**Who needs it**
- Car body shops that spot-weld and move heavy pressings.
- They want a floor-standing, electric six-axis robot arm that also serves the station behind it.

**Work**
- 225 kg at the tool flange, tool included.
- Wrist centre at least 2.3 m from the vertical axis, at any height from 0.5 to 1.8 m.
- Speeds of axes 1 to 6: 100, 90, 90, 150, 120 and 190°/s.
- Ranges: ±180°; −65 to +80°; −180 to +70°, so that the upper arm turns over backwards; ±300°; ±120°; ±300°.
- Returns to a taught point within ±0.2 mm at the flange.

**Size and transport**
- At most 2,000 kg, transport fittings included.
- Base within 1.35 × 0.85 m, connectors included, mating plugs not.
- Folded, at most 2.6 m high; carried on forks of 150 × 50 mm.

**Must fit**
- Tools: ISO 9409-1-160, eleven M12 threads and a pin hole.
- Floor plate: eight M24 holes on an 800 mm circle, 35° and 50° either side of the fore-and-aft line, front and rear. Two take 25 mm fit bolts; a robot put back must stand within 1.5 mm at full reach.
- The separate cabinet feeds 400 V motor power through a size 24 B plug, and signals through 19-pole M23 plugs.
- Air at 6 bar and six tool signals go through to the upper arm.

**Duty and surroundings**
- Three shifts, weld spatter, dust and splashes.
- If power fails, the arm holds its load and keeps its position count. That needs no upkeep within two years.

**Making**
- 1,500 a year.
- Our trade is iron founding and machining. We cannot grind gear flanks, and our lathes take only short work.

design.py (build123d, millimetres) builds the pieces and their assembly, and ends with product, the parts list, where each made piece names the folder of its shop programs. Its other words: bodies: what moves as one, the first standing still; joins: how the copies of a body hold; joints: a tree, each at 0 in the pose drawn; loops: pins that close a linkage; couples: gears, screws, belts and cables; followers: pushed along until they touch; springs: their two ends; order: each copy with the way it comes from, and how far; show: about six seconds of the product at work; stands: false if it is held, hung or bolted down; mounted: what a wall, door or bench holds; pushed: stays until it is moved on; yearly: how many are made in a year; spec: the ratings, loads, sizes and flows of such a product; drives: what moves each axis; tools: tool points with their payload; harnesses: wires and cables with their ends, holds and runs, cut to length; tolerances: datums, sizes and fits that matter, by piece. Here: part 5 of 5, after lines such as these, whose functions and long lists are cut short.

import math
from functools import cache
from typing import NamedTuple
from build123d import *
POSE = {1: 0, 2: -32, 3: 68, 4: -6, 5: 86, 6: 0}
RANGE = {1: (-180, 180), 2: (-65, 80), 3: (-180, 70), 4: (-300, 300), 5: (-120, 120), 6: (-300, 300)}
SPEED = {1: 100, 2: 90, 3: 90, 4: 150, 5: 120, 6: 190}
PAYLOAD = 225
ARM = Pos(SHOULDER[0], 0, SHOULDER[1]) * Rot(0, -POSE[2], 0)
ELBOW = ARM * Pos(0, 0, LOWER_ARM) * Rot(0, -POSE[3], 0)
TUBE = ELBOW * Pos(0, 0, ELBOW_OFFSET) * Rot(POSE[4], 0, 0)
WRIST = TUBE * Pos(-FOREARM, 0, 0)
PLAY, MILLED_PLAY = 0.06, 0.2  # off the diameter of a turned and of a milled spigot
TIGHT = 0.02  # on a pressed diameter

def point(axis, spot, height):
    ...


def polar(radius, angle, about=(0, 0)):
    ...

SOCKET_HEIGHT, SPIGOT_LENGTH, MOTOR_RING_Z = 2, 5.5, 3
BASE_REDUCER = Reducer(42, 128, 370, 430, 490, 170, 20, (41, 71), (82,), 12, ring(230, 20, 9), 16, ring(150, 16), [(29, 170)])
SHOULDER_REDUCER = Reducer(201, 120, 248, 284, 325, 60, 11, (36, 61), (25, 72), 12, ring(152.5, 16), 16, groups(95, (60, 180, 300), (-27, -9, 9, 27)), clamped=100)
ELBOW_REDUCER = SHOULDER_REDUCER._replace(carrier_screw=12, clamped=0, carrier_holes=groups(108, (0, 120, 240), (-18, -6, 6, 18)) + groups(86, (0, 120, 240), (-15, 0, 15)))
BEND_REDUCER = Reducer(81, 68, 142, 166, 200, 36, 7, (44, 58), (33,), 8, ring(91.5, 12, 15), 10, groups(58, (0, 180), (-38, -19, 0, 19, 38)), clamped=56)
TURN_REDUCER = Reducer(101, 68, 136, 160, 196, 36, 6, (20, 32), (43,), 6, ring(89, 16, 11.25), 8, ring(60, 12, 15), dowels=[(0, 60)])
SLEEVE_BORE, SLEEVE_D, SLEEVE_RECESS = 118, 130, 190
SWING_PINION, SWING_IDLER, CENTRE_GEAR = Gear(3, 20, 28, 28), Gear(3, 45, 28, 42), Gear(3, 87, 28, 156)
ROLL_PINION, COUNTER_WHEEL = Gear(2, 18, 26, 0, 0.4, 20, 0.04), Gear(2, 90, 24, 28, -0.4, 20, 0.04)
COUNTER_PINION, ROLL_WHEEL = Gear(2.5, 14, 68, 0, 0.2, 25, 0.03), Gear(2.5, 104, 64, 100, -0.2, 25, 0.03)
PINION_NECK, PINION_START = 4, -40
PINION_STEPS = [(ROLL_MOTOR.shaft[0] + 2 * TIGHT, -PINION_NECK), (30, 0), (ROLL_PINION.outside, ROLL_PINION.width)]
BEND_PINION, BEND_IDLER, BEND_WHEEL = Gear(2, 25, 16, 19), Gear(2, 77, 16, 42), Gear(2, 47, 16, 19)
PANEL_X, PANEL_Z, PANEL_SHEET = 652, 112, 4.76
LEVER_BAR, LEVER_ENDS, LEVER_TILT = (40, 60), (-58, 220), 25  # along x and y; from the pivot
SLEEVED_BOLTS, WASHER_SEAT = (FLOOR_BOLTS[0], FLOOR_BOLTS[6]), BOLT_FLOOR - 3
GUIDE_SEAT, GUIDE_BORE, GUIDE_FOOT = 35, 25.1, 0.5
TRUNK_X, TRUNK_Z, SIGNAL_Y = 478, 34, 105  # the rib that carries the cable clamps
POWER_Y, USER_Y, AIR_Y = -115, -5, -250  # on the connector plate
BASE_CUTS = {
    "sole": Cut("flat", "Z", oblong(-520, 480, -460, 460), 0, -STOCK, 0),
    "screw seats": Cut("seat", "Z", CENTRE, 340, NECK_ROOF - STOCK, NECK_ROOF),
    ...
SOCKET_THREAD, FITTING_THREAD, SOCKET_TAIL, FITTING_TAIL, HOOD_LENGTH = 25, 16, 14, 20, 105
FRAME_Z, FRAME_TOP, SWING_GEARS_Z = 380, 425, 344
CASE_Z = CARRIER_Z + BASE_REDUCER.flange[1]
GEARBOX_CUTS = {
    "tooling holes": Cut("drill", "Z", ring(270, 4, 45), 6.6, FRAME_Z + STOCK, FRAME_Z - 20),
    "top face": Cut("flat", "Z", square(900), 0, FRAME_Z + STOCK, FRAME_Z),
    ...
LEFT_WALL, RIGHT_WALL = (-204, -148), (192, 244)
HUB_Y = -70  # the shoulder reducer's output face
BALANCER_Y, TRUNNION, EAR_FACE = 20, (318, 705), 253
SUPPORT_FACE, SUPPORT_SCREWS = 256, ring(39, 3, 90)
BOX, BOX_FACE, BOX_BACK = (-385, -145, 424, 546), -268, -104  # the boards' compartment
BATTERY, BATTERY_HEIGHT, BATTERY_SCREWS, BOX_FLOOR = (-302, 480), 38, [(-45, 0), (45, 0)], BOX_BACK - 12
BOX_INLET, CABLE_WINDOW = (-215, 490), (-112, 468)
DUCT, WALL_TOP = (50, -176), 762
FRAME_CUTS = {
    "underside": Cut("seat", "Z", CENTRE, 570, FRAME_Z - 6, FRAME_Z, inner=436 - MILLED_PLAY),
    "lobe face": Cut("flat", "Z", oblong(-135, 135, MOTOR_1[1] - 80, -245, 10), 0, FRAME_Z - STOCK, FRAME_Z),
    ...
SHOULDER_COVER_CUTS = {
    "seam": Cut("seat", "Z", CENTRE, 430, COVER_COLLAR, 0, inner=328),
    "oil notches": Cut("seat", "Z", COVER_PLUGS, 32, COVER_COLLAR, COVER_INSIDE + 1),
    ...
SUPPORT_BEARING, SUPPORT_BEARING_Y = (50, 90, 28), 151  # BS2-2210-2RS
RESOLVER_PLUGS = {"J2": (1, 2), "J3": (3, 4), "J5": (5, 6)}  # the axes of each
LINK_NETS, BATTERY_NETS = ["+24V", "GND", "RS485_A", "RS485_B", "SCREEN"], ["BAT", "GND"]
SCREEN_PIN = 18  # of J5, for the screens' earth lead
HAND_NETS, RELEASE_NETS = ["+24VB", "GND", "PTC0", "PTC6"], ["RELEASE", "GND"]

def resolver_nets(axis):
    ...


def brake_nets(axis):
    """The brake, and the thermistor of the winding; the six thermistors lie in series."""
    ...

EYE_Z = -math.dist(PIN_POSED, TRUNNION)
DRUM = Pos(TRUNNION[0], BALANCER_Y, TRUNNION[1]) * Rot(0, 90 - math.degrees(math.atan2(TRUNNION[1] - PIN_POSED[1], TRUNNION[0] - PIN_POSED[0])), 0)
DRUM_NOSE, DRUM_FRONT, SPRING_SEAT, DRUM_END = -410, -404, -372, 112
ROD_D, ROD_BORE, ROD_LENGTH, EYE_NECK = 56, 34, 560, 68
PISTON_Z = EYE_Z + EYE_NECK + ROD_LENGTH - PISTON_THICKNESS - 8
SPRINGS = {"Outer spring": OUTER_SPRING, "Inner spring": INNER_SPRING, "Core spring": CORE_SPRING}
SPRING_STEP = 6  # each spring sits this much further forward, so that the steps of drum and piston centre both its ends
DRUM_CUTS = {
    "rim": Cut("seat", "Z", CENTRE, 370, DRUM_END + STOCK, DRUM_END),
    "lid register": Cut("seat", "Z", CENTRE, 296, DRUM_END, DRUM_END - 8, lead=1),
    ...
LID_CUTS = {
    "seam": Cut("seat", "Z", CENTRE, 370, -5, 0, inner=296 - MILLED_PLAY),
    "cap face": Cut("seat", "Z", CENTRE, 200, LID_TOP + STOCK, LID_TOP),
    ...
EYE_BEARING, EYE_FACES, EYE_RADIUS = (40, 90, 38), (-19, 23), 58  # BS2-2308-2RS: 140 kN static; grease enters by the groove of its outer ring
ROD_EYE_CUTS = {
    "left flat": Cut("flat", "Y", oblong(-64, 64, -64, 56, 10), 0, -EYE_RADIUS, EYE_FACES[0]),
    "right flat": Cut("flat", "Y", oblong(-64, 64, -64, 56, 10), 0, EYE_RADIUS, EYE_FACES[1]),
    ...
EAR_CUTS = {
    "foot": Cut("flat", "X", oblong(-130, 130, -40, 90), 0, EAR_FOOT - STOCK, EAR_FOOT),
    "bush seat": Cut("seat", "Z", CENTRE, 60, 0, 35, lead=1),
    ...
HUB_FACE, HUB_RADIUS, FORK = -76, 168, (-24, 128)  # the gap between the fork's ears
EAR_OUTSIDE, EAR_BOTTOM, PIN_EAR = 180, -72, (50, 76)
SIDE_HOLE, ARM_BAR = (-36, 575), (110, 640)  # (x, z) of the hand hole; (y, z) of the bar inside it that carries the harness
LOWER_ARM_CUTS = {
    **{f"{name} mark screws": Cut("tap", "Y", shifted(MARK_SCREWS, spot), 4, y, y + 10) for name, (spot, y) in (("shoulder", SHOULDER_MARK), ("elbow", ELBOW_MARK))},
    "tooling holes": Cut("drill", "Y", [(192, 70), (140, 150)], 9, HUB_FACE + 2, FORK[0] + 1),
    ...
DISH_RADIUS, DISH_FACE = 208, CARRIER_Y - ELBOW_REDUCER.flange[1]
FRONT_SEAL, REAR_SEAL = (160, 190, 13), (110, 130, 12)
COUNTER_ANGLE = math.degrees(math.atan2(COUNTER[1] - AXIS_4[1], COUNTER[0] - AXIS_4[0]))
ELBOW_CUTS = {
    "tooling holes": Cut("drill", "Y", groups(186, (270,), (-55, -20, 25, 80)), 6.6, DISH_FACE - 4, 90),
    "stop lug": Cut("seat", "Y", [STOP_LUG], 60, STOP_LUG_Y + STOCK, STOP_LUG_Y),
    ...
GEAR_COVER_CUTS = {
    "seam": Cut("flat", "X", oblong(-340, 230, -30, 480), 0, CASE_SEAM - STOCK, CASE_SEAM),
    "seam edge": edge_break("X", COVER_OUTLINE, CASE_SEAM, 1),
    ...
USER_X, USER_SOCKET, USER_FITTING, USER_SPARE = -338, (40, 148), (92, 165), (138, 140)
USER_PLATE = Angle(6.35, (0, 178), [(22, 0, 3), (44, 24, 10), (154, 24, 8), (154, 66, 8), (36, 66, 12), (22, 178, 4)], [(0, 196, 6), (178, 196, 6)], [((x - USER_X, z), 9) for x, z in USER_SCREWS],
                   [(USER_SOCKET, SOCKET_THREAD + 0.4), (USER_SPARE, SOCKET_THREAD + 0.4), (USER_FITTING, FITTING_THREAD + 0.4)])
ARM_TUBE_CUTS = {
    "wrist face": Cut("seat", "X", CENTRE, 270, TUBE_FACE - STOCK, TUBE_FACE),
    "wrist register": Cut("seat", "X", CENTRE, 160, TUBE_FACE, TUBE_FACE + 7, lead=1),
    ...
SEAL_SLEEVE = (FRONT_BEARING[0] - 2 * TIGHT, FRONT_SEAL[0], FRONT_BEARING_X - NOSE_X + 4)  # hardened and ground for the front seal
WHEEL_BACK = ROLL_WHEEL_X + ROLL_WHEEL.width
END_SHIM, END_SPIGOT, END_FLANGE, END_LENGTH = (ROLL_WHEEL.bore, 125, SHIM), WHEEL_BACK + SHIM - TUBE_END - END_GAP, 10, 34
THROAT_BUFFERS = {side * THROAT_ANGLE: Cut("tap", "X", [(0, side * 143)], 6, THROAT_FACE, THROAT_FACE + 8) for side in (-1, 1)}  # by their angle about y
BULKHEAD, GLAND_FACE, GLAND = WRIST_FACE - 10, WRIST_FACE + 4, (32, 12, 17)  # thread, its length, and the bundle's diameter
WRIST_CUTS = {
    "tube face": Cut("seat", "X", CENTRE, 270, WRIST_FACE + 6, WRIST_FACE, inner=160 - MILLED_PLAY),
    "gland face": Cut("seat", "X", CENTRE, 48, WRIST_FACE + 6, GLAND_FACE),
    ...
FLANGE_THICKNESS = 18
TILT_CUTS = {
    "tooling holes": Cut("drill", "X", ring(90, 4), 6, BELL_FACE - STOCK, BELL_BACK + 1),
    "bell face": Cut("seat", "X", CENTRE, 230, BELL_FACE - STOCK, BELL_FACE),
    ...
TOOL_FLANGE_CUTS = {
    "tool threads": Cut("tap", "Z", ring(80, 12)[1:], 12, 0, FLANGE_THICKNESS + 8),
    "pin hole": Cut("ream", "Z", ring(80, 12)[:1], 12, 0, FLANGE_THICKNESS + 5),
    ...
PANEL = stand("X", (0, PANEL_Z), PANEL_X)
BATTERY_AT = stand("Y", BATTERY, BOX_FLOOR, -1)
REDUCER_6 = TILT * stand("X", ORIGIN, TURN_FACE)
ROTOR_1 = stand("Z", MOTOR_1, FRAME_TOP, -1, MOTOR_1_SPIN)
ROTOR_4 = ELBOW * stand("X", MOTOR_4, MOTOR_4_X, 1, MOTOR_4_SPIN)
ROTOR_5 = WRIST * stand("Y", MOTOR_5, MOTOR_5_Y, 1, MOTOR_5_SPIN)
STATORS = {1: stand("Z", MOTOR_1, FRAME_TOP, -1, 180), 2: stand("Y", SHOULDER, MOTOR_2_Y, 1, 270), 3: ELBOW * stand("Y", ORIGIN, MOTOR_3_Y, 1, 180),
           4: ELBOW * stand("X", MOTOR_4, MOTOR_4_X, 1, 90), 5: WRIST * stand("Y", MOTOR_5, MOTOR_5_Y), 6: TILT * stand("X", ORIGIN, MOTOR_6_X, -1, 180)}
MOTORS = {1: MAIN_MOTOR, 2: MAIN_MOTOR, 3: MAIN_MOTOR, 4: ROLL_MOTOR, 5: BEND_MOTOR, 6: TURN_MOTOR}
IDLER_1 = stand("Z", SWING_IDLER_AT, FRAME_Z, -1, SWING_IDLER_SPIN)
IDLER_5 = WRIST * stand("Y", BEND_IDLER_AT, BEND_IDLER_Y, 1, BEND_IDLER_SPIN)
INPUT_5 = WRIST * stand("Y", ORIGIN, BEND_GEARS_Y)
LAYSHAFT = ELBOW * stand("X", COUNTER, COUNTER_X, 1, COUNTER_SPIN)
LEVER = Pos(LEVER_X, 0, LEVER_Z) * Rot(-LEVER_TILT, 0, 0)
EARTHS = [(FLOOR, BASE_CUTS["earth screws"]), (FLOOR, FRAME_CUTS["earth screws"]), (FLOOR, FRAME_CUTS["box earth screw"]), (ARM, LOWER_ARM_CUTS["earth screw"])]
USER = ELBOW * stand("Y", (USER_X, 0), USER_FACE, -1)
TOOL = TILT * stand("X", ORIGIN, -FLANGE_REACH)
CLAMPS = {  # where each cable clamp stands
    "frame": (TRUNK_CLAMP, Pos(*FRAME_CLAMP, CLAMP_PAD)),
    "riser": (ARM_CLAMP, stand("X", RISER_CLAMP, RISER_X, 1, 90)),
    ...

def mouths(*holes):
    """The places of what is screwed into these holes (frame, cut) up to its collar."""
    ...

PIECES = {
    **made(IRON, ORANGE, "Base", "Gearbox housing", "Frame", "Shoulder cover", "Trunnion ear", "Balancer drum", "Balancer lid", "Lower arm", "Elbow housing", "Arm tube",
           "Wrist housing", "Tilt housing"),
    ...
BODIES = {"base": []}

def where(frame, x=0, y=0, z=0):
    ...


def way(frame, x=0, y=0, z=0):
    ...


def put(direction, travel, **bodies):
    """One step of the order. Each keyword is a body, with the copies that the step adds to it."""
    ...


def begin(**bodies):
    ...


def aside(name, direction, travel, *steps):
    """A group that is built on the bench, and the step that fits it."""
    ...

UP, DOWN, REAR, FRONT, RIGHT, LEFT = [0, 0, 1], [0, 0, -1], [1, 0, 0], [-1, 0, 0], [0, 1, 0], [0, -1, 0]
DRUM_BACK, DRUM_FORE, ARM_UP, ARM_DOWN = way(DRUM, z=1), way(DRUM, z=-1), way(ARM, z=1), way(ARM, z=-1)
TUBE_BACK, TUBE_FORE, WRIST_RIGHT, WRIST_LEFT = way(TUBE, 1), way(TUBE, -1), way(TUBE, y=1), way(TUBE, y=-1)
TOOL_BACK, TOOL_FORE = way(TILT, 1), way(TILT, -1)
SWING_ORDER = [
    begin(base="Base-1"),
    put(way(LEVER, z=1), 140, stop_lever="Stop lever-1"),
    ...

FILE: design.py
SHOULDER_ORDER = [
    *aside("shoulder reducer", LEFT, 160,
           begin(frame="Arm reducer case-1", lower_arm="Shoulder reducer carrier-1", rotor_2="Arm reducer input-1"), put(RIGHT, 30, frame="Arm case O-ring-1", lower_arm="Hub O-ring-1")),
    put(LEFT, 140, frame="Shoulder case screw"),

    {"group": "lower arm", "steps": [
        begin(lower_arm="Lower arm-1"),
        put(RIGHT, 40, frame="Support bearing inner-1", lower_arm="Support bearing outer-1"),
        put(ARM_DOWN, 20, lower_arm="Buffer-1..2, Grease nipple-5"), put(ARM_UP, 20, lower_arm="Buffer-3..4"),
        put(LEFT, 20, lower_arm="Zero mark-1..2"), put(LEFT, 20, lower_arm="Zero mark screw-1..4")]},
    {"put": ["@lower arm"], "path": [[0, HUB_Y - HUB_FACE + 0.5, 0], way(ARM, z=600)]},
    put(RIGHT, 120, frame="Support shaft-1"),
    put(RIGHT, 30, frame="Support screw"),
    put(LEFT, 180, lower_arm="Hub screw"),
    put(LEFT, 30, frame="Shoulder cover-1"),
    put(LEFT, 50, frame="Shoulder cover screw, Blanking screw, Oil plug-2..4"),
    put(UP, 10, frame="Zero mark-3"),
    put(UP, 20, frame="Zero mark screw-5..6"),
    *aside("motor 2", LEFT, 110, begin(frame="Main motor stator-2", rotor_2="Main motor rotor-2"), put(RIGHT, 90, frame="Main motor O-ring-2")),
    put(UP, 280, frame="Main motor screw-1..4"),
    put(LEFT, 280, frame="Main motor screw-5..8"),
    *aside("balancer", DRUM_BACK, 800,
           begin(drum="Balancer drum-1"),
           put(DRUM_FORE, 50, drum="Guide ring-1"),
           put(DRUM_FORE, 40, drum="Guide ring screw, Wiper-1"),
           put(way(DRUM, -1), 15, drum="Grease nipple-3"),
           put(DRUM_BACK, 520, drum="Outer spring-1, Inner spring-1, Core spring-1"),  # they go in at their free length, and a press holds the piston down until the lid is on
           *aside("piston", DRUM_BACK, 620, begin(rod="Piston rod-1"), put(DRUM_BACK, 60, rod="Piston-1")),
           put(DRUM_BACK, 30, drum="Balancer lid-1"),
           put(DRUM_BACK, 50, drum="Lid screw"),
           *aside("guide", DRUM_BACK, 230,
                  begin(drum="End cap-1"), put(DRUM_FORE, 40, drum="Guide bar-1"), put(DRUM_BACK, 50, drum="Guide bar screw"),
                  put(DRUM_FORE, 20, drum="Guide bush-1"), put(DRUM_FORE, 60, drum="Guide bush screw")),
           put(DRUM_BACK, 70, drum="End cap screw"),
           put(DRUM_FORE, 60, rod="Rod eye-1"),
           put(LEFT, 50, lower_arm="Eye bearing inner-1", rod="Eye bearing outer-1"),
           put(DRUM_FORE, 15, rod="Grease nipple-4"),
           *aside("left ear", LEFT, 50, begin(frame="Trunnion ear-1"), put(RIGHT, 45, frame="Ear bush-1"), put(LEFT, 15, frame="Grease nipple-1")),
           *aside("right ear", RIGHT, 50, begin(frame="Trunnion ear-2"), put(LEFT, 45, frame="Ear bush-2"), put(RIGHT, 15, frame="Grease nipple-2"))),
    put(REAR, 160, frame="Ear screw"),
    put([[0, 106, 0], way(ARM, z=-108), [-500, 0, 0]], 0, lower_arm="Balancer pin-1"),
    put(RIGHT, 320, lower_arm="Pin screw"),
]
ELBOW_ORDER = [
    begin(elbow="Elbow housing-1"),
    *aside("elbow reducer", RIGHT, 80, begin(elbow="Arm reducer case-2", lower_arm="Elbow reducer carrier-1", rotor_3="Arm reducer input-2"), put(LEFT, 60, elbow="Arm case O-ring-2")),
    put(RIGHT, 90, elbow="Elbow case screw"),
    *aside("motor 3", LEFT, 400, begin(elbow="Main motor stator-3", rotor_3="Main motor rotor-3"), put(RIGHT, 90, elbow="Main motor O-ring-3")),
    put(LEFT, 280, elbow="Main motor screw-9..12, Oil plug-5..6"),
    put(TUBE_FORE, 70, forearm="Front bearing inner-1", elbow="Front bearing outer-1"),
    put(TUBE_FORE, 30, elbow="Front seal-1"),
    *aside("arm tube", TUBE_FORE, 510, begin(forearm="Arm tube-1"), put(TUBE_BACK, 500, forearm="Seal sleeve-1")),
    put(way(ELBOW, z=-1), 10, elbow="Zero mark-4"),
    put(way(ELBOW, z=-1), 20, elbow="Zero mark screw-7..8"),
    put(TUBE_BACK, 130, forearm="Rear bearing inner-1", elbow="Rear bearing outer-1"),
    put(TUBE_BACK, 100, forearm="Preload shim-1"),
    put(TUBE_BACK, 100, forearm="Wheel spacer-1"),
    put([way(TUBE, y=20), way(TUBE, 70)], 0, forearm="Wheel key-1"),
    put(TUBE_BACK, 110, elbow="Counter bearing outer-1"),
    # The roll wheel does not pass the rear cone, so a fixture holds the countershaft in mesh with it while it goes on
    *aside("roll gears", TUBE_BACK, 110,
           begin(forearm="Roll wheel-1"), put(TUBE_BACK, 50, forearm="Stop pin-2"),
           *aside("countershaft", way(ELBOW, 0, *polar(1, COUNTER_ANGLE)), 90,
                  begin(countershaft="Countershaft-1"), put(way(LAYSHAFT, 1), 20, countershaft="Counter key-1"), put(TUBE_FORE, 60, countershaft="Counter wheel-1"),
                  put(TUBE_FORE, 30, countershaft="Support washer-1"), put(TUBE_FORE, 30, countershaft="Counter bearing inner-1"),
                  put(TUBE_BACK, 30, countershaft="Support washer-2"), put(TUBE_BACK, 30, countershaft="Counter bearing inner-2"))),
    put(TUBE_BACK, 30, forearm="End shim-1, End O-ring-1"),
    put(TUBE_BACK, 40, forearm="End ring-1", elbow="Dowel-1..2"),
    put(TUBE_BACK, 70, forearm="End ring screw"),
    put(TUBE_BACK, 50, stop_ring="Stop ring-1"),
    *aside("motor 4", TUBE_FORE, 90,
           begin(elbow="Motor 4 stator-1", rotor_4="Motor 4 rotor-1"), put(TUBE_BACK, 90, elbow="Arm motor O-ring-1"),
           put(TUBE_BACK, 50, rotor_4="Roll pinion-1")),
    put(TUBE_FORE, 370, elbow="Motor 4 screw"),
    *aside("gear cover", TUBE_BACK, 80, begin(elbow="Gear cover-1"), put(TUBE_FORE, 60, elbow="Counter shim-1"), put(TUBE_FORE, 60, elbow="Counter bearing outer-2")),
    put(TUBE_BACK, 90, elbow="Gear cover screw, Rear seal-1, Oil plug-7..8"),
    put(TUBE_BACK, 20, elbow="Cable guide-1"),
    put(TUBE_BACK, 20, elbow="Guide washer-1..4"),
    put(TUBE_BACK, 40, elbow="Cable guide screw"),
]
WRIST_ORDER = [
    begin(forearm="Wrist housing-1"),
    put(TUBE_BACK, 20, forearm="Dowel-5, Cable gland-1"),
    *(put(way(WRIST * Rot(0, angle, 0), -1), 20, forearm=f"Wrist buffer-{k}") for k, angle in enumerate(THROAT_BUFFERS, 1)),
    *aside("tilt", TUBE_FORE, 300,
           begin(tilt="Tilt housing-1"),
           *aside("turn reducer", TOOL_FORE, 60,
                  begin(tilt="Turn reducer case-1", flange="Turn reducer carrier-1", rotor_6="Turn reducer input-1"), put(TOOL_BACK, 30, tilt="Turn case O-ring-1")),
           put(TOOL_FORE, 60, tilt="Turn case screw"),
           *aside("motor 6", TOOL_BACK, 240, begin(tilt="Motor 6 stator-1", rotor_6="Motor 6 rotor-1"), put(TOOL_FORE, 50, tilt="Turn motor O-ring-1")),
           put(TOOL_BACK, 220, tilt="Motor 6 screw"),
           put(TOOL_FORE, 20, flange="Dowel-4"),
           put(TOOL_FORE, 20, flange="Tool flange-1"),
           put(TOOL_FORE, 50, flange="Flange screw")),
    # The trunnion goes in before the reducer, while an anvil can back the tilt housing through the right cheek; two studs line up its holes
    *aside("trunnion", WRIST_LEFT, 90, begin(tilt="Trunnion sleeve-1"), put(WRIST_RIGHT, 50, tilt="Tilt bearing inner-1", forearm="Tilt bearing outer-1")),
    put(WRIST_LEFT, 70, tilt="Trunnion screw"),
    *aside("bend reducer", WRIST_RIGHT, 90,
           begin(forearm="Bend reducer case-1", tilt="Bend reducer carrier-1", bend_input="Bend reducer input-1"), put(WRIST_LEFT, 40, forearm="Bend case O-ring-1", tilt="Tilt O-ring-1")),
    put(WRIST_RIGHT, 110, forearm="Bend case screw", tilt="Bend carrier screw"),
    *aside("motor 5", WRIST_LEFT, 310,
           begin(forearm="Motor 5 stator-1", rotor_5="Motor 5 rotor-1"), put(WRIST_RIGHT, 60, forearm="Arm motor O-ring-2"),
           put(WRIST_RIGHT, 30, rotor_5="Bend pinion-1"), put(WRIST_RIGHT, 20, rotor_5="End washer-2"), put(WRIST_RIGHT, 30, rotor_5="Shaft end screw-1")),
    put(WRIST_LEFT, 270, forearm="Motor 5 screw"),
    put(WRIST_RIGHT, 50, forearm="Idler pin-1", bend_input="Bend wheel-1"),
    *aside("bend idler", WRIST_RIGHT, 40, begin(bend_idler="Bend idler-1"), put(WRIST_RIGHT, 30, forearm="Idler bearing inner-2", bend_idler="Idler bearing outer-2")),
    put(WRIST_RIGHT, 20, forearm="End washer-3", bend_input="End washer-4"),
    put(WRIST_RIGHT, 60, forearm="Idler screw", bend_input="Shaft end screw-2"),
    put(WRIST_RIGHT, 40, forearm="Right gasket-1"),
    put(WRIST_RIGHT, 50, forearm="Right wrist cover-1"),
    put(WRIST_RIGHT, 60, forearm="Right cover screw, Oil plug-9..10"),
    put(TUBE_FORE, 10, forearm="Zero mark-5"),
    put(TUBE_FORE, 20, forearm="Zero mark screw-9..10"),
]
DRESS_ORDER = [
    *aside("connector plate", REAR, 100,
           begin(base="Connector plate-1"),
           put(REAR, 40, base="Power socket-1, Round socket-1..2, Air inlet-1"),
           put(FRONT, 30, base="Socket nut-1..2, Fitting nut-1"),
           put(REAR, 40, base="Socket screw")),
    put(REAR, 90, base="Connector plate screw"),
    *aside("user plate", LEFT, 200,
           begin(elbow="User plate-1"),
           put(TUBE_BACK, 40, elbow="Round socket-3..4, Air outlet-1"),
           put(TUBE_FORE, 30, elbow="Socket hood-1, Socket nut-3, Fitting nut-2")),
    put(LEFT, 40, elbow="User plate screw, Cable plate-1"),
    put(LEFT, 30, elbow="Cable plate screw"),
    put(RIGHT, 20, frame="Box grommet-1"),
    put(LEFT, 170, frame="Battery-1"),
    put(LEFT, 170, frame="Battery screw, Earth screw-5"),
    *aside("duct plate", UP, 30, begin(frame="Duct plate-1"), put(UP, 15, frame="Grommet-1")),
    put(UP, 350, frame="Duct plate screw"),
    *aside("arm bracket", RIGHT, 150, begin(lower_arm="Arm bracket-1"), put(ARM_DOWN, 20, lower_arm="Arm clamp-2"), put(ARM_DOWN, 65, lower_arm="Bracket clamp screw")),
    put(RIGHT, 160, lower_arm="Arm bracket screw, Earth screw-6"),
    put(way(ELBOW, z=1), 20, elbow="Arm clamp-3"),
    put(way(ELBOW, z=1), 65, elbow="Long clamp screw-7..8"),
    put(way(ELBOW, z=-1), 20, elbow="Small clamp-1"),
    put(way(ELBOW, z=-1), 45, elbow="Clamp screw"),
    put(WRIST_LEFT, 20, forearm="Thin clamp-3"),
    put(WRIST_LEFT, 35, forearm="Short clamp screw-5..6"),
    put(LEFT, 10, frame="Board gasket-1"),
    *aside("boards", LEFT, 60,
           begin(frame="Board cover-1"),
           put(RIGHT, 20, frame="Board post-1..8"), put(LEFT, 20, frame="Post screw, Button boot-1..6"),
           put(RIGHT, 30, frame="Measuring board-1, Brake board-1"), put(RIGHT, 30, frame="Board screw")),
    put(LEFT, 30, frame="Board cover screw"),
    put(UP, 20, base="Base cover-1"),
    put(UP, 30, base="Base cover screw"),
    put(TOOL_BACK, 40, tilt="Tilt cap-1"),
    put(TOOL_BACK, 40, tilt="Tilt cap screw"),
    put(WRIST_RIGHT, 20, forearm="Rubber pad-2"),
    put(WRIST_RIGHT, 30, forearm="Stop pad screw-2"),
    put(WRIST_LEFT, 50, forearm="Left gasket-1"),
    put(WRIST_LEFT, 40, forearm="Left wrist cover-1, Rod post-1"),
    put(WRIST_LEFT, 250, forearm="Left cover screw"),
    put(WRIST_LEFT, 160, forearm="Rod post screw"),
    put(TUBE_FORE, 80, forearm="Dress rod-1"),
    put(WRIST_LEFT, 20, forearm="Rod screw"),
    put(LEFT, 20, frame="Pocket spacer-1..2"),
    *aside("long pocket", LEFT, 50, begin(frame="Long pocket plate-1"), put(LEFT, 20, frame="Long pocket-1")),
    put(LEFT, 230, frame="Long pocket bolt, Left pocket bolt"),
    *aside("short pocket", RIGHT, 50, begin(frame="Short pocket plate-1"), put(RIGHT, 20, frame="Short pocket-1")),
    put(RIGHT, 50, frame="Right pocket bolt"),
]
ORDER = [*SWING_ORDER, *SHOULDER_ORDER, *aside("upper arm", LEFT, 100, *ELBOW_ORDER), put(RIGHT, 150, lower_arm="Head screw"),
         *aside("wrist", TUBE_FORE, 50, *WRIST_ORDER),
         *(put([way(TUBE, 280), way(TUBE, 0, *polar(120, 45 + 90 * k))], 0, forearm=f"Wrist screw-{3 * k + 1}..{3 * k + 3}") for k in range(4)), *DRESS_ORDER]

# ---------------------------------------------------------------- Joints and drives
LINKS = ["base", "frame", "lower arm", "elbow", "forearm", "tilt", "flange"]
AXES = {1: (Pos(0, 0, CASE_Z), UP), 2: (ARM, LEFT), 3: (ELBOW * Pos(0, DISH_FACE, 0), LEFT), 4: (TUBE, TUBE_BACK), 5: (WRIST, WRIST_LEFT), 6: (REDUCER_6, TOOL_BACK)}
TORQUE = {1: (4500, 11000), 2: (5000, 12250), 3: (5000, 12250), 4: (1300, 3200), 5: (1250, 3100), 6: (690, 1700)}  # rated and peak, N m
MOTOR_COPIES = {axis: [f"Main motor {half}-{axis}" if axis < 4 else f"Motor {axis} {half}-1" for half in ("stator", "rotor")] for axis in AXES}


def hinge(name, on, place, axis):
    return {"name": name, "type": "hinge", "on": on, "moves": name, "at": where(place), "axis": axis}


def reduces(follower, axis, ratio, *between):
    return {"follows": follower, "drive": f"axis {axis}", "ratio": ratio, "between": between, "unit": True}


def meshes(follower, gear, driver, mate, *between):
    return {"follows": follower, "drive": driver, "ratio": -mate.teeth / gear.teeth, "between": between}


def joined(kind, *pairs):
    return [[*pair.split(" + "), kind] for pair in pairs]


# ---------------------------------------------------------------- Wiring
# The controller stands in a cabinet of its own, with the drives, the fuses, the stop button and its contactors. It feeds, at the base's sockets:
#   six drive outputs, 3 x 400 V with PE (14 A for axes 1 to 3, 8 A for 4 and 5, 6 A for 6, and 2.5 times that for a second): a module of the power socket to each motor;
#   protective earth: the power socket's leading contact to the base, and bonding leads from base to frame and from frame to lower arm; the other links are earthed by their motors;
#   24 V 0.5 A and RS-485: signal socket to the measuring board, which excites and reads each resolver through three twisted pairs; their screens and the link's go on to an earth screw in the frame;
#   RELEASE, 24 V 4 A through both stop contactors, in a cable of its own: signal socket to the brake board and on to each brake (0.6 A). A break or an earth fault shuts the brakes;
#   24 V 1 A for the release buttons, and the loop through the windings' thermistors, which stops the drives: signal socket to the brake board;
#   the tool's signals and air: through to the user plate on the upper arm.
# The battery gives 7.2 V to the measuring board while the cabinet is off.
# Each motor is fed by a sheathed, screened 600 V torsion cable. Its screen is clamped all round on the power socket's earthed frame, and ends with PE at the motor.
# For the tight loop round axis 5, the power and brake cables of motor 6 go on as single cores inside the sealed wrist, and its resolver is wired with three thin screened pairs.
MOTOR_WIRES = {1: (4, 14), 2: (4, 14), 3: (4, 14), 4: (1.5, 8), 5: (1.5, 8), 6: (1.5, 6)}  # mm2, A
POWER_CORES = {"U": "brown", "V": "black", "W": "grey", "PE": "green-yellow"}
M23_PINS, MEGA_FIT_PINS = (1, 4, 3, 2), (1, 2, 3, 4)  # of U, V, W and PE: contact 2 of an M23 power insert is the leading earth
CORE_COLOURS = ("red", "white", "yellow", "blue", "green", "grey")
WRIST_BRAKE_PIN = 8  # the first of the four for brake and thermistor in a wrist motor's Micro-Fit
BOND = "4 mm2 green-yellow flex"


def leads(frame, *points):
    return [where(frame, *spot) for spot in points]


def gripped(name, copy):
    clamp, place = CLAMPS[name]
    return {"by": copy, "at": where(place, z=clamp.height / 2), "along": way(place, 1)}


def motor_plugs(axis, **more):
    """Power and resolver have a plug each: an M23 power insert (630 V, 28 A, leading PE) and an M12, or in the wrist a Mega-Fit (600 V) and a Micro-Fit."""
    motor, place = MOTORS[axis], STATORS[axis]
    kinds = ("M23 8", "M12 8") if axis < 5 else ("Mega-Fit 2x2", "Micro-Fit 2x6")
    return {f"{name} {axis}": {"on": MOTOR_COPIES[axis][0], "by": kind, "keyed": "by the length of its branch", "at": where(place, motor.width / 2 + SOCKET_HEIGHT, y, -motor.socket),
                               "out": way(place, 1), "row": way(place, 0, axis < 5, axis >= 5), **more} for name, kind, (y, _) in zip(("motor", "resolver"), kinds, motor.sockets)}


def panel_plug(copy, kind, y, **more):
    return {"on": "Connector plate-1", "drawn": copy, "by": kind, "at": where(PANEL, y, 0, PANEL_SHEET - SOCKET_TAIL), "out": FRONT, **more}


def cable(kind, start, end, nets, amps, pins=(1, 1)):
    """A cable whose cores run between consecutive pins."""
    return {"kind": kind, "from": start, "to": end, "cores": [[net, str(pins[0] + k), str(pins[1] + k), "screen" if net == "SCREEN" else CORE_COLOURS[k], amps * (net != "SCREEN")] for k, net in enumerate(nets)]}


def power_cores(axis):
    pins = M23_PINS if axis < 5 else MEGA_FIT_PINS
    return [[net + str(axis) * (net != "PE"), str(4 * axis - 3 + k), str(pin), colour, MOTOR_WIRES[axis][1] * (net != "PE")] for k, ((net, colour), pin) in enumerate(zip(POWER_CORES.items(), pins))]


def power_cable(axis):
    return {"kind": f"4x{MOTOR_WIRES[axis][0]} screened PTFE robot cable 600 V", "from": "power", "to": f"motor {axis}" if axis < 6 else "jacket 6", "cores": power_cores(axis)}


def earth_lug(k, out):
    place = mouths(*EARTHS)[k - 1]
    return {"on": f"Earth screw-{k}", "by": "ring M6", "at": where(place), "out": out, "row": way(place, z=1)}


def brake_cable(axis):
    end, pin = (f"motor {axis}", 5) if axis < 5 else ("resolver 5", WRIST_BRAKE_PIN) if axis == 5 else ("jacket 6", 5)
    return cable("4x0.34 robot cable", "brakes", end, brake_nets(axis), 0.6, (4 * axis - 3, pin))


def resolver_cables(axis):
    plug, pair = next(item for item in RESOLVER_PLUGS.items() if axis in item[1])
    whole = cable("6x0.14 screened robot cable", f"resolvers {plug}", f"resolver {axis}", resolver_nets(axis), 0.02, (1 + 7 * pair.index(axis), 1))
    pairs = [whole["cores"][:2], whole["cores"][2:4], whole["cores"][4:]]  # a solder sleeve at each plug splices the three screens to the last pair's drain
    return [whole] if axis < 6 else [{**whole, "kind": "2x0.08 screened PTFE robot cable", "cores": cores} for cores in pairs]


def motor_cables(axis):
    return [power_cable(axis), brake_cable(axis), *resolver_cables(axis)]


MAIN_HARNESS = {
    "name": "Manipulator", "after": "Short clamp screw-6",
    "ends": {
        "power": panel_plug("Power socket-1", "heavy-duty 25", POWER_Y, amps=40, mm2=6, fitted_in_place=True),
        "user in": panel_plug("Round socket-2", "M23 19", USER_Y, fitted_in_place=True),
        "air in": {"on": "Air inlet-1", "by": "fitting", "at": where(PANEL, AIR_Y, 0, PANEL_SHEET - FITTING_TAIL), "out": FRONT},
        "user out": {"on": "Round socket-3", "drawn": "Socket hood-1", "by": "M23 19", "at": where(USER, -HOOD_LENGTH, *USER_SOCKET), "out": TUBE_FORE, "fitted_in_place": True},
        "air out": {"on": "Air outlet-1", "by": "fitting", "at": where(USER, USER_PLATE.thickness - FITTING_TAIL, *USER_FITTING), "out": TUBE_FORE},
        **{f"resolvers {plug}": {"board": "Measuring board-1", "ref": plug} for plug in RESOLVER_PLUGS},
        "brakes": {"board": "Brake board-1", "ref": "J2"},
        "earth": earth_lug(1, REAR), "base bond": earth_lug(2, REAR), "frame earth": earth_lug(3, FRONT), "frame bond": earth_lug(4, FRONT),
        "box earth": earth_lug(5, FRONT), "arm earth": earth_lug(6, ARM_DOWN),
        "jacket 6": {"by": "strip", "body": "forearm", "at": where(WRIST, 205, -134, 0), "along": TUBE_FORE},
        **motor_plugs(1), **motor_plugs(2, exit=RIGHT), **motor_plugs(3), **motor_plugs(4, exit=TUBE_FORE), **motor_plugs(5), **motor_plugs(6),
    },
    "holds": {
        "base": gripped("base", "Arm clamp-4"), "frame": gripped("frame", "Trunk clamp-1"), "riser": gripped("riser", "Arm clamp-1"),
        "recess": gripped("recess", "Arm clamp-2"), "top": gripped("top", "Arm clamp-3"), "gear case": gripped("gear case", "Small clamp-1"),
        "wrist": gripped("wrist", "Thin clamp-3"),
        "arm bar": {"tie": "Lower arm-1", "at": where(ARM, -20, ARM_BAR[0] + 31, ARM_BAR[1] + 32), "along": way(ARM, 0, 0.25, 1)},
        "gland": {"by": "Cable gland-1", "at": where(WRIST, GLAND_FACE + 8), "along": TUBE_BACK},
        "box": {"by": "Box grommet-1", "at": [BOX_INLET[0], (BOX_FLOOR + BOX_BACK) / 2, BOX_INLET[1]], "along": LEFT},
        "window": {"at": [CABLE_WINDOW[0], LEFT_WALL[0] - 10, CABLE_WINDOW[1]], "along": LEFT},
        "strap": {"at": where(ELBOW, -300, -130, 325), "along": way(ELBOW, -0.7, -0.5, -0.5)},
        "fork 1": {"at": [-228, -311, 562], "along": [-0.3, 0, 1]}, "fork 2": {"at": [-295, -325, 585], "along": [-0.5, -0.2, 1]},
        "fork 3": {"at": where(ELBOW, -275, -160, 60), "along": way(ELBOW, 0.4, 0, -1)}, "fork 6": {"at": where(WRIST, -7, -112, 0), "along": way(WRIST, y=1)},
    },
    "runs": [
        ["power", 180, "base"], ["power", 230, "earth"], ["base bond", 190, [545, -70, 50], "base"], ["user in", 220, "base"], ["air in", 230, "base"],
        {"via": ["base", 980, [310, -118, 52], [130, -65, 48], [22, -14, 140], [18, -10, 330], [-10, 5, 445], "frame"], "cover": "braid"},
        ["frame", 210, [-185, 60, 462], [-180, 125, 440], "frame earth"], ["frame bond", 190, [-285, 60, 470], "riser"], ["resolvers J5", 220, "box earth"],
        ["recess", 200, *leads(ARM, (5, 285, 1240), (35, 265, 1190)), "arm earth"],
        {"via": ["frame", 225, [-195, -10, 478], [-215, -70, 490], "box"], "cover": "ties"},
        ["box", 200, "resolvers J2"], ["box", 200, [-262, -180, 480], "resolvers J3"], {"via": ["box", 235, "resolvers J5"], "cover": "ties"}, ["box", 190, "brakes"],  # long enough to plug in before the cover shuts
        {"via": ["frame", 312, [-188, -10, 456], [-188, -65, 454], [-140, -102, 462], [-116, -150, 468], "window"], "cover": "braid"},
        {"via": ["window", 225, [-135, -295, 480], "fork 1"], "cover": "orange sleeve"}, {"via": ["fork 1", 135, [-218, -312, 625], "motor 1"], "cover": "orange sleeve"},
        ["fork 1", 165, [-210, -290, 630], "resolver 1"],
        {"via": ["window", 315, [-130, -300, 470], [-230, -315, 525], "fork 2"], "cover": "orange sleeve"}, {"via": ["fork 2", 140, [-308, -355, 640], "motor 2"], "cover": "orange sleeve"},
        ["fork 2", 185, [-330, -360, 660], "resolver 2"],
        {"via": ["frame", 250, [-240, 40, 468], [-300, 50, 495], "riser"], "cover": "braid"},
        {"via": ["riser", 980, *leads(ARM, (-20, 45, -90), (-75, 45, 40), (-90, 45, 200), (-60, 90, 450)), "arm bar"], "cover": "sleeve"},
        {"via": ["arm bar", 700, *leads(ARM, (0, 200, 800), (0, 262, 950), (0, 278, 1110), (0, 272, 1200), (0, 290, 1262)), "recess"], "cover": "sleeve"},
        {"via": ["recess", 950, *leads(ELBOW, (-30, 480, 50), (-110, 530, 175), (-190, 450, 300), (-212, 250, 346)), "top"], "cover": "sleeve"},
        {"via": ["top", 200, *leads(ELBOW, (-235, -60, 350)), "strap"], "cover": "orange sleeve"},
        {"via": ["strap", 380, *leads(ELBOW, (-370, -170, 290), (-380, -230, 262), (-310, -215, 272)), "motor 4"], "cover": "orange sleeve"},
        ["strap", 360, *leads(ELBOW, (-365, -175, 285), (-365, -245, 262), (-300, -230, 275)), "resolver 4"],
        ["strap", 510, *leads(ELBOW, (-380, -205, 275), (-455, -270, 215), (-515, -280, 125), (-505, -260, 50)), "user out"],
        {"via": ["strap", 420, *leads(ELBOW, (-380, -200, 265), (-445, -255, 205), (-462, -273, 135), (-410, -273, 94)), "air out"], "cover": "orange sleeve"},
        {"via": ["strap", 295, *leads(ELBOW, (-325, -160, 250), (-295, -165, 150)), "fork 3"], "cover": "orange sleeve"},
        {"via": ["fork 3", 160, *leads(ELBOW, (-230, -157, -5)), "motor 3"], "cover": "orange sleeve"}, ["fork 3", 175, *leads(ELBOW, (-225, -157, 20)), "resolver 3"],
        {"via": ["strap", 905, *leads(ELBOW, (-320, -200, 240), (-265, -280, 120), (-175, -275, 30), (-55, -215, -45), (54, -200, -20), (150, -150, 15)), "gear case"], "cover": "orange sleeve"},
        {"via": ["gear case", 1375, *leads(ELBOW, (330, -125, 35), (400, -70, 115), (355, -10, 192), (290, 0, 200), (100, 0, 200), (-300, 0, 200)), "gland"], "cover": "spiral"},
        ["gland", 210, "motor 5"], ["gland", 210, "resolver 5"],
        {"via": ["gland", 355, *leads(WRIST, (400, -10, 0), (345, -55, 8), (315, -105, 10), (265, -138, 5)), "jacket 6"], "cover": "ties"}, {"via": ["jacket 6", 82, "wrist"], "cover": "spiral"},
        {"via": ["wrist", 520, *leads(WRIST, (55, -142, 50), (-40, -148, 78), (-112, -152, 12), (-68, -162, -42)), "fork 6"], "cover": "braid"},
        ["fork 6", 54, "motor 6"], ["fork 6", 53, "resolver 6"],
    ],
    "cables": [*(each for axis in AXES for each in motor_cables(axis)), cable("6x0.5 screened robot cable", "user in", "user out", [*(f"TOOL{k}" for k in range(1, 7)), "SCREEN"], 2),
               {"kind": "PU hose 10x7", "d": 10, "from": "air in", "to": "air out"}],
    "wires": [*([net, f"jacket 6.{pin}", f"motor 6.{pin}", f"{MOTOR_WIRES[6][0]} mm2 {colour} PTFE 600 V", amps] for net, _, pin, colour, amps in power_cores(6)),
              *([net, f"jacket 6.{pin}", f"resolver 6.{WRIST_BRAKE_PIN + k}", f"0.34 mm2 {colour} flex", amps] for k, (net, _, pin, colour, amps) in enumerate(brake_cable(6)["cores"])),
              ["PE", "power.25", "earth.1", BOND], ["PE", "base bond.1", "frame earth.1", BOND], ["PE", "frame bond.1", "arm earth.1", BOND],
              ["SCREEN", f"resolvers J5.{SCREEN_PIN}", "box earth.1", "0.75 mm2 black flex"]],
}
SIGNAL_HARNESS = {
    "name": "Signal", "after": "Short clamp screw-6",
    "ends": {"signal": panel_plug("Round socket-1", "M23 19", SIGNAL_Y, fitted_in_place=True, keyed="insert turned by 20 degrees"),
             "link": {"board": "Measuring board-1", "ref": "J1", "fitted_in_place": True},
             "brake supply": {"board": "Brake board-1", "ref": "J1", "fitted_in_place": True}},
    "holds": {"base": gripped("base signal", "Thin clamp-1"), "frame": gripped("frame signal", "Thin clamp-2"),
              "duct": {"by": "Grommet-1", "at": [*DUCT, WALL_TOP + 2], "along": UP}, "cavity": {"at": [-120, DUCT[1], 522], "along": FRONT}},
    "runs": [
        ["signal", 190, "base"],
        ["base", 1195, [310, 108, 45], [110, 62, 55], [5, 35, 160], [-15, 35, 330], [20, 40, 435], [150, 55, 457], "frame"],
        {"via": ["frame", 890, [405, 25, 452], [385, -110, 475], [325, -218, 595], [240, -222, 750], [160, -205, 840], [80, -182, 845], "duct"], "cover": "orange sleeve"},
        ["duct", 355, [30, DUCT[1], 620], [-40, DUCT[1], 535], "cavity"], ["cavity", 175, "link"], ["cavity", 120, "brake supply"],
    ],
    "cables": [cable("4x0.34 screened robot cable", "signal", "link", LINK_NETS, 0.5), cable("4x0.34 robot cable", "signal", "brake supply", HAND_NETS, 1, (6, 1)),
               cable("2x0.75 robot cable", "signal", "brake supply", RELEASE_NETS, 3.6, (10, 5))],
}
BATTERY_HARNESS = {
    "name": "Battery", "after": "Short clamp screw-6",
    "ends": {"battery": {"on": "Battery-1", "by": "lead", "at": where(BATTERY_AT, -20, 18, BATTERY_HEIGHT), "out": LEFT}, "board": {"board": "Measuring board-1", "ref": "J4"}},
    "runs": [["battery", 150, "board"]],
    "wires": [[net, f"battery.{pin}", f"board.{pin}", f"AWG22 {colour}", 0.1] for pin, (net, colour) in enumerate(zip(BATTERY_NETS, ("red", "black")), 1)],
}


CLOSE_POSITION = 0.03


def fitted(cuts, bands, *more, position=0.1, close=""):
    """Size, place and finish of a piece's milled seats, by their names in its table of cuts; close: those that set a gear's mesh."""
    features = []
    for band, names in bands.items():
        for name in names.split(", "):
            cut, zone = cuts[name], CLOSE_POSITION if name in close.split(", ") else position
            height = cut.start + 3 * cut.way if cut.lead or cut.fit or cut.kind == "ream" else cut.end - (2.5 if cut.inner else 5.5) * cut.way
            features += [{"at": list(point(cut.axis, spot, height)), "d": cut.inner or cut.d, "size": band, "position": zone, "ra": 1.6} for spot in cut.spots]
    return {"general": "ISO 2768-mK", "features": features + [{"at": [d / 2, 0, z], "size": band, "ra": ra} for d, z, band, ra in more]}


def lands(*rounds):
    """The fits of a turned piece: diameter, height, band and finish."""
    return fitted({}, {}, *rounds)


TOLERANCES = {
    "Base": fitted(BASE_CUTS, {"H7": "carrier recess, guide sleeve bores, stop pin"}),
    "Gearbox housing": fitted(GEARBOX_CUTS, {"H7": "frame register, case register, dowel"}),
    "Frame": fitted(FRAME_CUTS, {"H7": "reducer register, motor register, support bore", "H8": "idler register, seal seat, reducer room", "h7": "underside"}),
    "Shoulder cover": fitted(SHOULDER_COVER_CUTS, {"JS6": "reducer register, motor register"}, close="reducer register, motor register"),
    "Lower arm": fitted(LOWER_ARM_CUTS, {"H7": "hub register, head register, right pin bore, left pin bore", "JS7": "support bearing seat"}, position=0.2),
    "Balancer drum": fitted(DRUM_CUTS, {"H8": "lid register, guide ring seat", "h8": "left journal, right journal"}),
    "Balancer lid": fitted(LID_CUTS, {"H8": "cap register", "h8": "seam"}),
    "Trunnion ear": fitted(EAR_CUTS, {"H7": "bush seat"}),
    "Rod eye": fitted(ROD_EYE_CUTS, {"JS7": "bearing seat"}),
    "Elbow housing": fitted(ELBOW_CUTS, {"H7": "reducer register, motor 3 register, motor 4 register, dowels", "JS7": "front bearing seat, rear bearing seat, counter seat"}, close="counter seat"),
    "Gear cover": fitted(GEAR_COVER_CUTS, {"H7": "dowels", "JS7": "counter seat", "H8": "seal seat"}, close="counter seat"),
    "Roll pinion": lands((PINION_STEPS[0][0], PINION_START / 2, "js6", 0.8)),
    "Guide sleeve": lands((GUIDE_BORE, WASHER_SEAT / 2, "H7", 1.6), (GUIDE_SEAT + 2 * TIGHT, WASHER_SEAT / 2, "js7", 1.6)),
    "Arm tube": fitted(ARM_TUBE_CUTS, {"js7": "front bearing seat, rear bearing seat, wheel seat", "H8": "wrist register"}, position=0.15, close="front bearing seat, rear bearing seat, wheel seat"),
    "Wrist housing": fitted(WRIST_CUTS, {"H7": "reducer register, motor register, dowel", "H8": "idler register", "JS7": "bearing seat", "h8": "tube face"}),
    "Tilt housing": fitted(TILT_CUTS, {"H7": "reducer register, motor register, carrier register, trunnion bore"}),
    "Tool flange": fitted(TOOL_FLANGE_CUTS, {"H7": "pin hole"}, (100, 5, "H7", 0.8), (TURN_REDUCER.carrier, FLANGE_THICKNESS + 2, "H7", 1.6), position=0.05),
    "Support shaft": lands((SUPPORT_BEARING[0], SUPPORT_BEARING_Y + 12 - SUPPORT_FACE, "h6", 0.8), (60, -30, "h7", 1.6)),
    "Balancer pin": lands((EYE_BEARING[0], BALANCER_Y, "h7", 0.8), (60, PIN_EAR[0] + 10, "h7", 1.6)),
    "Piston rod": lands((ROD_D, ROD_LENGTH / 4, "h8", 0.2)),
    "Cable sleeve": lands((SLEEVE_D, FRAME_TOP - 8, "h9", 0.8)),
    "Seal sleeve": lands((SEAL_SLEEVE[1], 8, "h9", 0.4), (SEAL_SLEEVE[0], 8, "JS6", 0.8)),
    "End ring": lands((REAR_SEAL[0], END_FLANGE + 10, "h9", 0.4), (ROLL_WHEEL.bore - PLAY, -2, "h7", 1.6)),
    "together": [["Elbow housing", "Gear cover"]],
}

product = {
    "name": "Six-axis industrial robot, IRB 6600 series",
    "yearly": 1500,
    "pieces": PIECES,
    "bodies": BODIES,
    "joins": [
        # The flat seams of gearbox housing, shoulder cover, gear cover and tilt cap are screwed metal to metal on liquid sealant, which is no join
        # The piston is MAG-welded to its rod all round on both faces, with fillets of 6.5 leg
        *joined("weld", "Piston-1 + Piston rod-1", "Long pocket-1 + Long pocket plate-1", "Short pocket-1 + Short pocket plate-1"),
        *joined("press", "Sleeve seal-1 + Frame-1", "Front seal-1 + Elbow housing-1", "Rear seal-1 + Gear cover-1", "Idler bearing outer-1 + Swing idler-1",
                "Idler bearing outer-2 + Bend idler-1", "Support bearing outer-1 + Lower arm-1", "Eye bearing outer-1 + Rod eye-1",
                "Ear bush-1 + Trunnion ear-1", "Ear bush-2 + Trunnion ear-2", "Counter wheel-1 + Countershaft-1",
                "Counter bearing inner-1 + Countershaft-1", "Counter bearing inner-2 + Countershaft-1", "Counter bearing outer-1 + Elbow housing-1",
                "Counter bearing outer-2 + Gear cover-1", "Front bearing inner-1 + Arm tube-1", "Front bearing outer-1 + Elbow housing-1", "Rear bearing outer-1 + Elbow housing-1",
                "Rear bearing inner-1 + Arm tube-1", "Tilt bearing outer-1 + Wrist housing-1", "Tilt bearing inner-1 + Trunnion sleeve-1", "Trunnion sleeve-1 + Tilt housing-1",
                "Idler bearing outer-3 + Swing idler-1", "Wiper-1 + Guide ring-1", "Dowel-1 + Elbow housing-1", "Dowel-2 + Elbow housing-1",
                "Dowel-3 + Gearbox housing-1", "Stop pin-1 + Base-1", "Guide sleeve-1 + Base-1", "Guide sleeve-2 + Base-1", "Blanking plug-1 + Base-1",
                "Sleeve liner-1 + Cable sleeve-1", "Seal sleeve-1 + Arm tube-1", "Roll wheel-1 + Arm tube-1", "Stop pin-2 + Roll wheel-1",
                "Dowel-4 + Turn reducer carrier-1", "Dowel-5 + Wrist housing-1", "Roll pinion-1 + Motor 4 rotor-1", "Datum cap-1 + Base-1"),
    ],

    "joints": [
        # The controller ends each range. Just past it stand the stop lever of axis 1, the buffers of axes 2 and 3, the stop ring of axis 4 and the pads of axis 5.
        *({**hinge(f"axis {k}", LINKS[k - 1], *AXES[k]), "moves": LINKS[k], "range": [end - POSE[k] for end in RANGE[k]]} for k in AXES),
        hinge("swing input", "frame", *AXES[1]), hinge("swing idler", "frame", IDLER_1, UP), hinge("rotor 1", "frame", ROTOR_1, UP),
        hinge("rotor 2", "frame", STATORS[2], LEFT), hinge("rotor 3", "elbow", STATORS[3], LEFT),
        hinge("countershaft", "elbow", LAYSHAFT, TUBE_BACK), hinge("rotor 4", "elbow", ROTOR_4, TUBE_BACK),
        hinge("bend input", "forearm", INPUT_5, WRIST_LEFT), hinge("bend idler", "forearm", IDLER_5, WRIST_LEFT), hinge("rotor 5", "forearm", ROTOR_5, WRIST_LEFT),
        hinge("rotor 6", "tilt", STATORS[6], TOOL_BACK),
        hinge("drum", "frame", DRUM, LEFT),
        {**hinge("stop lever", "base", LEVER, REAR), "range": [0, 2 * LEVER_TILT]}, hinge("stop ring", "forearm", TUBE * Pos(WHEEL_BACK + 6, 0, 0), TUBE_BACK),
        {"name": "rod", "type": "slide", "on": "drum", "moves": "rod", "at": where(DRUM, z=DRUM_NOSE), "axis": DRUM_FORE},
    ],
    "followers": [{"joint": "stop lever", "between": ["Stop lever-1", "Gearbox housing-1"], "pushed": True},
                  {"joint": "stop ring", "between": ["Stop ring-1", "Gear cover-1"], "pushed": True}],
    "loops": [{"between": ["rod", "lower arm"], "at": where(DRUM, z=EYE_Z), "axis": LEFT}],
    "springs": [{"copy": f"{name}-1", "from": ["drum", where(DRUM, z=SPRING_SEAT - k * SPRING_STEP)], "to": ["rod", where(DRUM, z=PISTON_Z - k * SPRING_STEP)]}
                for k, name in enumerate(SPRINGS)],
    "couples": [
        reduces("swing input", 1, -BASE_REDUCER.ratio, "Base reducer input-1", "Base reducer carrier-1"),
        meshes("swing idler", SWING_IDLER, "swing input", CENTRE_GEAR, "Swing idler-1", "Centre gear-1"),
        meshes("rotor 1", SWING_PINION, "swing idler", SWING_IDLER, "Swing pinion-1", "Swing idler-1"),
        reduces("rotor 2", 2, SHOULDER_REDUCER.ratio, "Arm reducer input-1", "Shoulder reducer carrier-1"),
        reduces("rotor 3", 3, -ELBOW_REDUCER.ratio, "Arm reducer input-2", "Elbow reducer carrier-1"),
        meshes("countershaft", COUNTER_PINION, "axis 4", ROLL_WHEEL, "Countershaft-1", "Roll wheel-1"),
        meshes("rotor 4", ROLL_PINION, "countershaft", COUNTER_WHEEL, "Roll pinion-1", "Counter wheel-1"),
        reduces("bend input", 5, BEND_REDUCER.ratio, "Bend reducer input-1", "Bend reducer carrier-1"),
        meshes("bend idler", BEND_IDLER, "bend input", BEND_WHEEL, "Bend idler-1", "Bend wheel-1"),
        meshes("rotor 5", BEND_PINION, "bend idler", BEND_IDLER, "Bend pinion-1", "Bend idler-1"),
        reduces("rotor 6", 6, TURN_REDUCER.ratio, "Turn reducer input-1", "Turn reducer carrier-1"),
    ],
    "drives": [{"joint": f"axis {k}", "by": MOTOR_COPIES[k], "rated": TORQUE[k][0], "peak": TORQUE[k][1], "speed": SPEED[k], "brake": True} for k in AXES],
    "tools": [{"on": "Tool flange-1", "at": where(TOOL), "payload_kg": PAYLOAD}],
    "harnesses": [MAIN_HARNESS, SIGNAL_HARNESS, BATTERY_HARNESS],
    "order": ORDER,
    "show": [
        *({"move": {f"axis {k}": angle - POSE[k] for k, angle in zip(AXES, angles)}, "seconds": seconds} for *angles, seconds in (
            (-50, 10, 10, 0, 70, 0, 1.2), (-50, 45, 5, 0, 40, 90, 0.8), (-50, 5, -10, 0, 95, 90, 0.8), (60, 20, -35, 90, -40, -120, 1.6), (60, 35, -35, 180, 0, -240, 1))),
        {"move": {f"axis {k}": 0 for k in AXES}, "seconds": 1.8},
    ],
    "tolerances": TOLERANCES,
    "stands": False,
    "mounted": ["Base-1"],
    "spec": {
        "grams": 1_780_000,
        "flows": [{"of": "air", "bar": 6, "bore": 6, "in": where(PANEL, AIR_Y, 0, 100), "out": where(USER, 40, *USER_FITTING)}],
    },
}
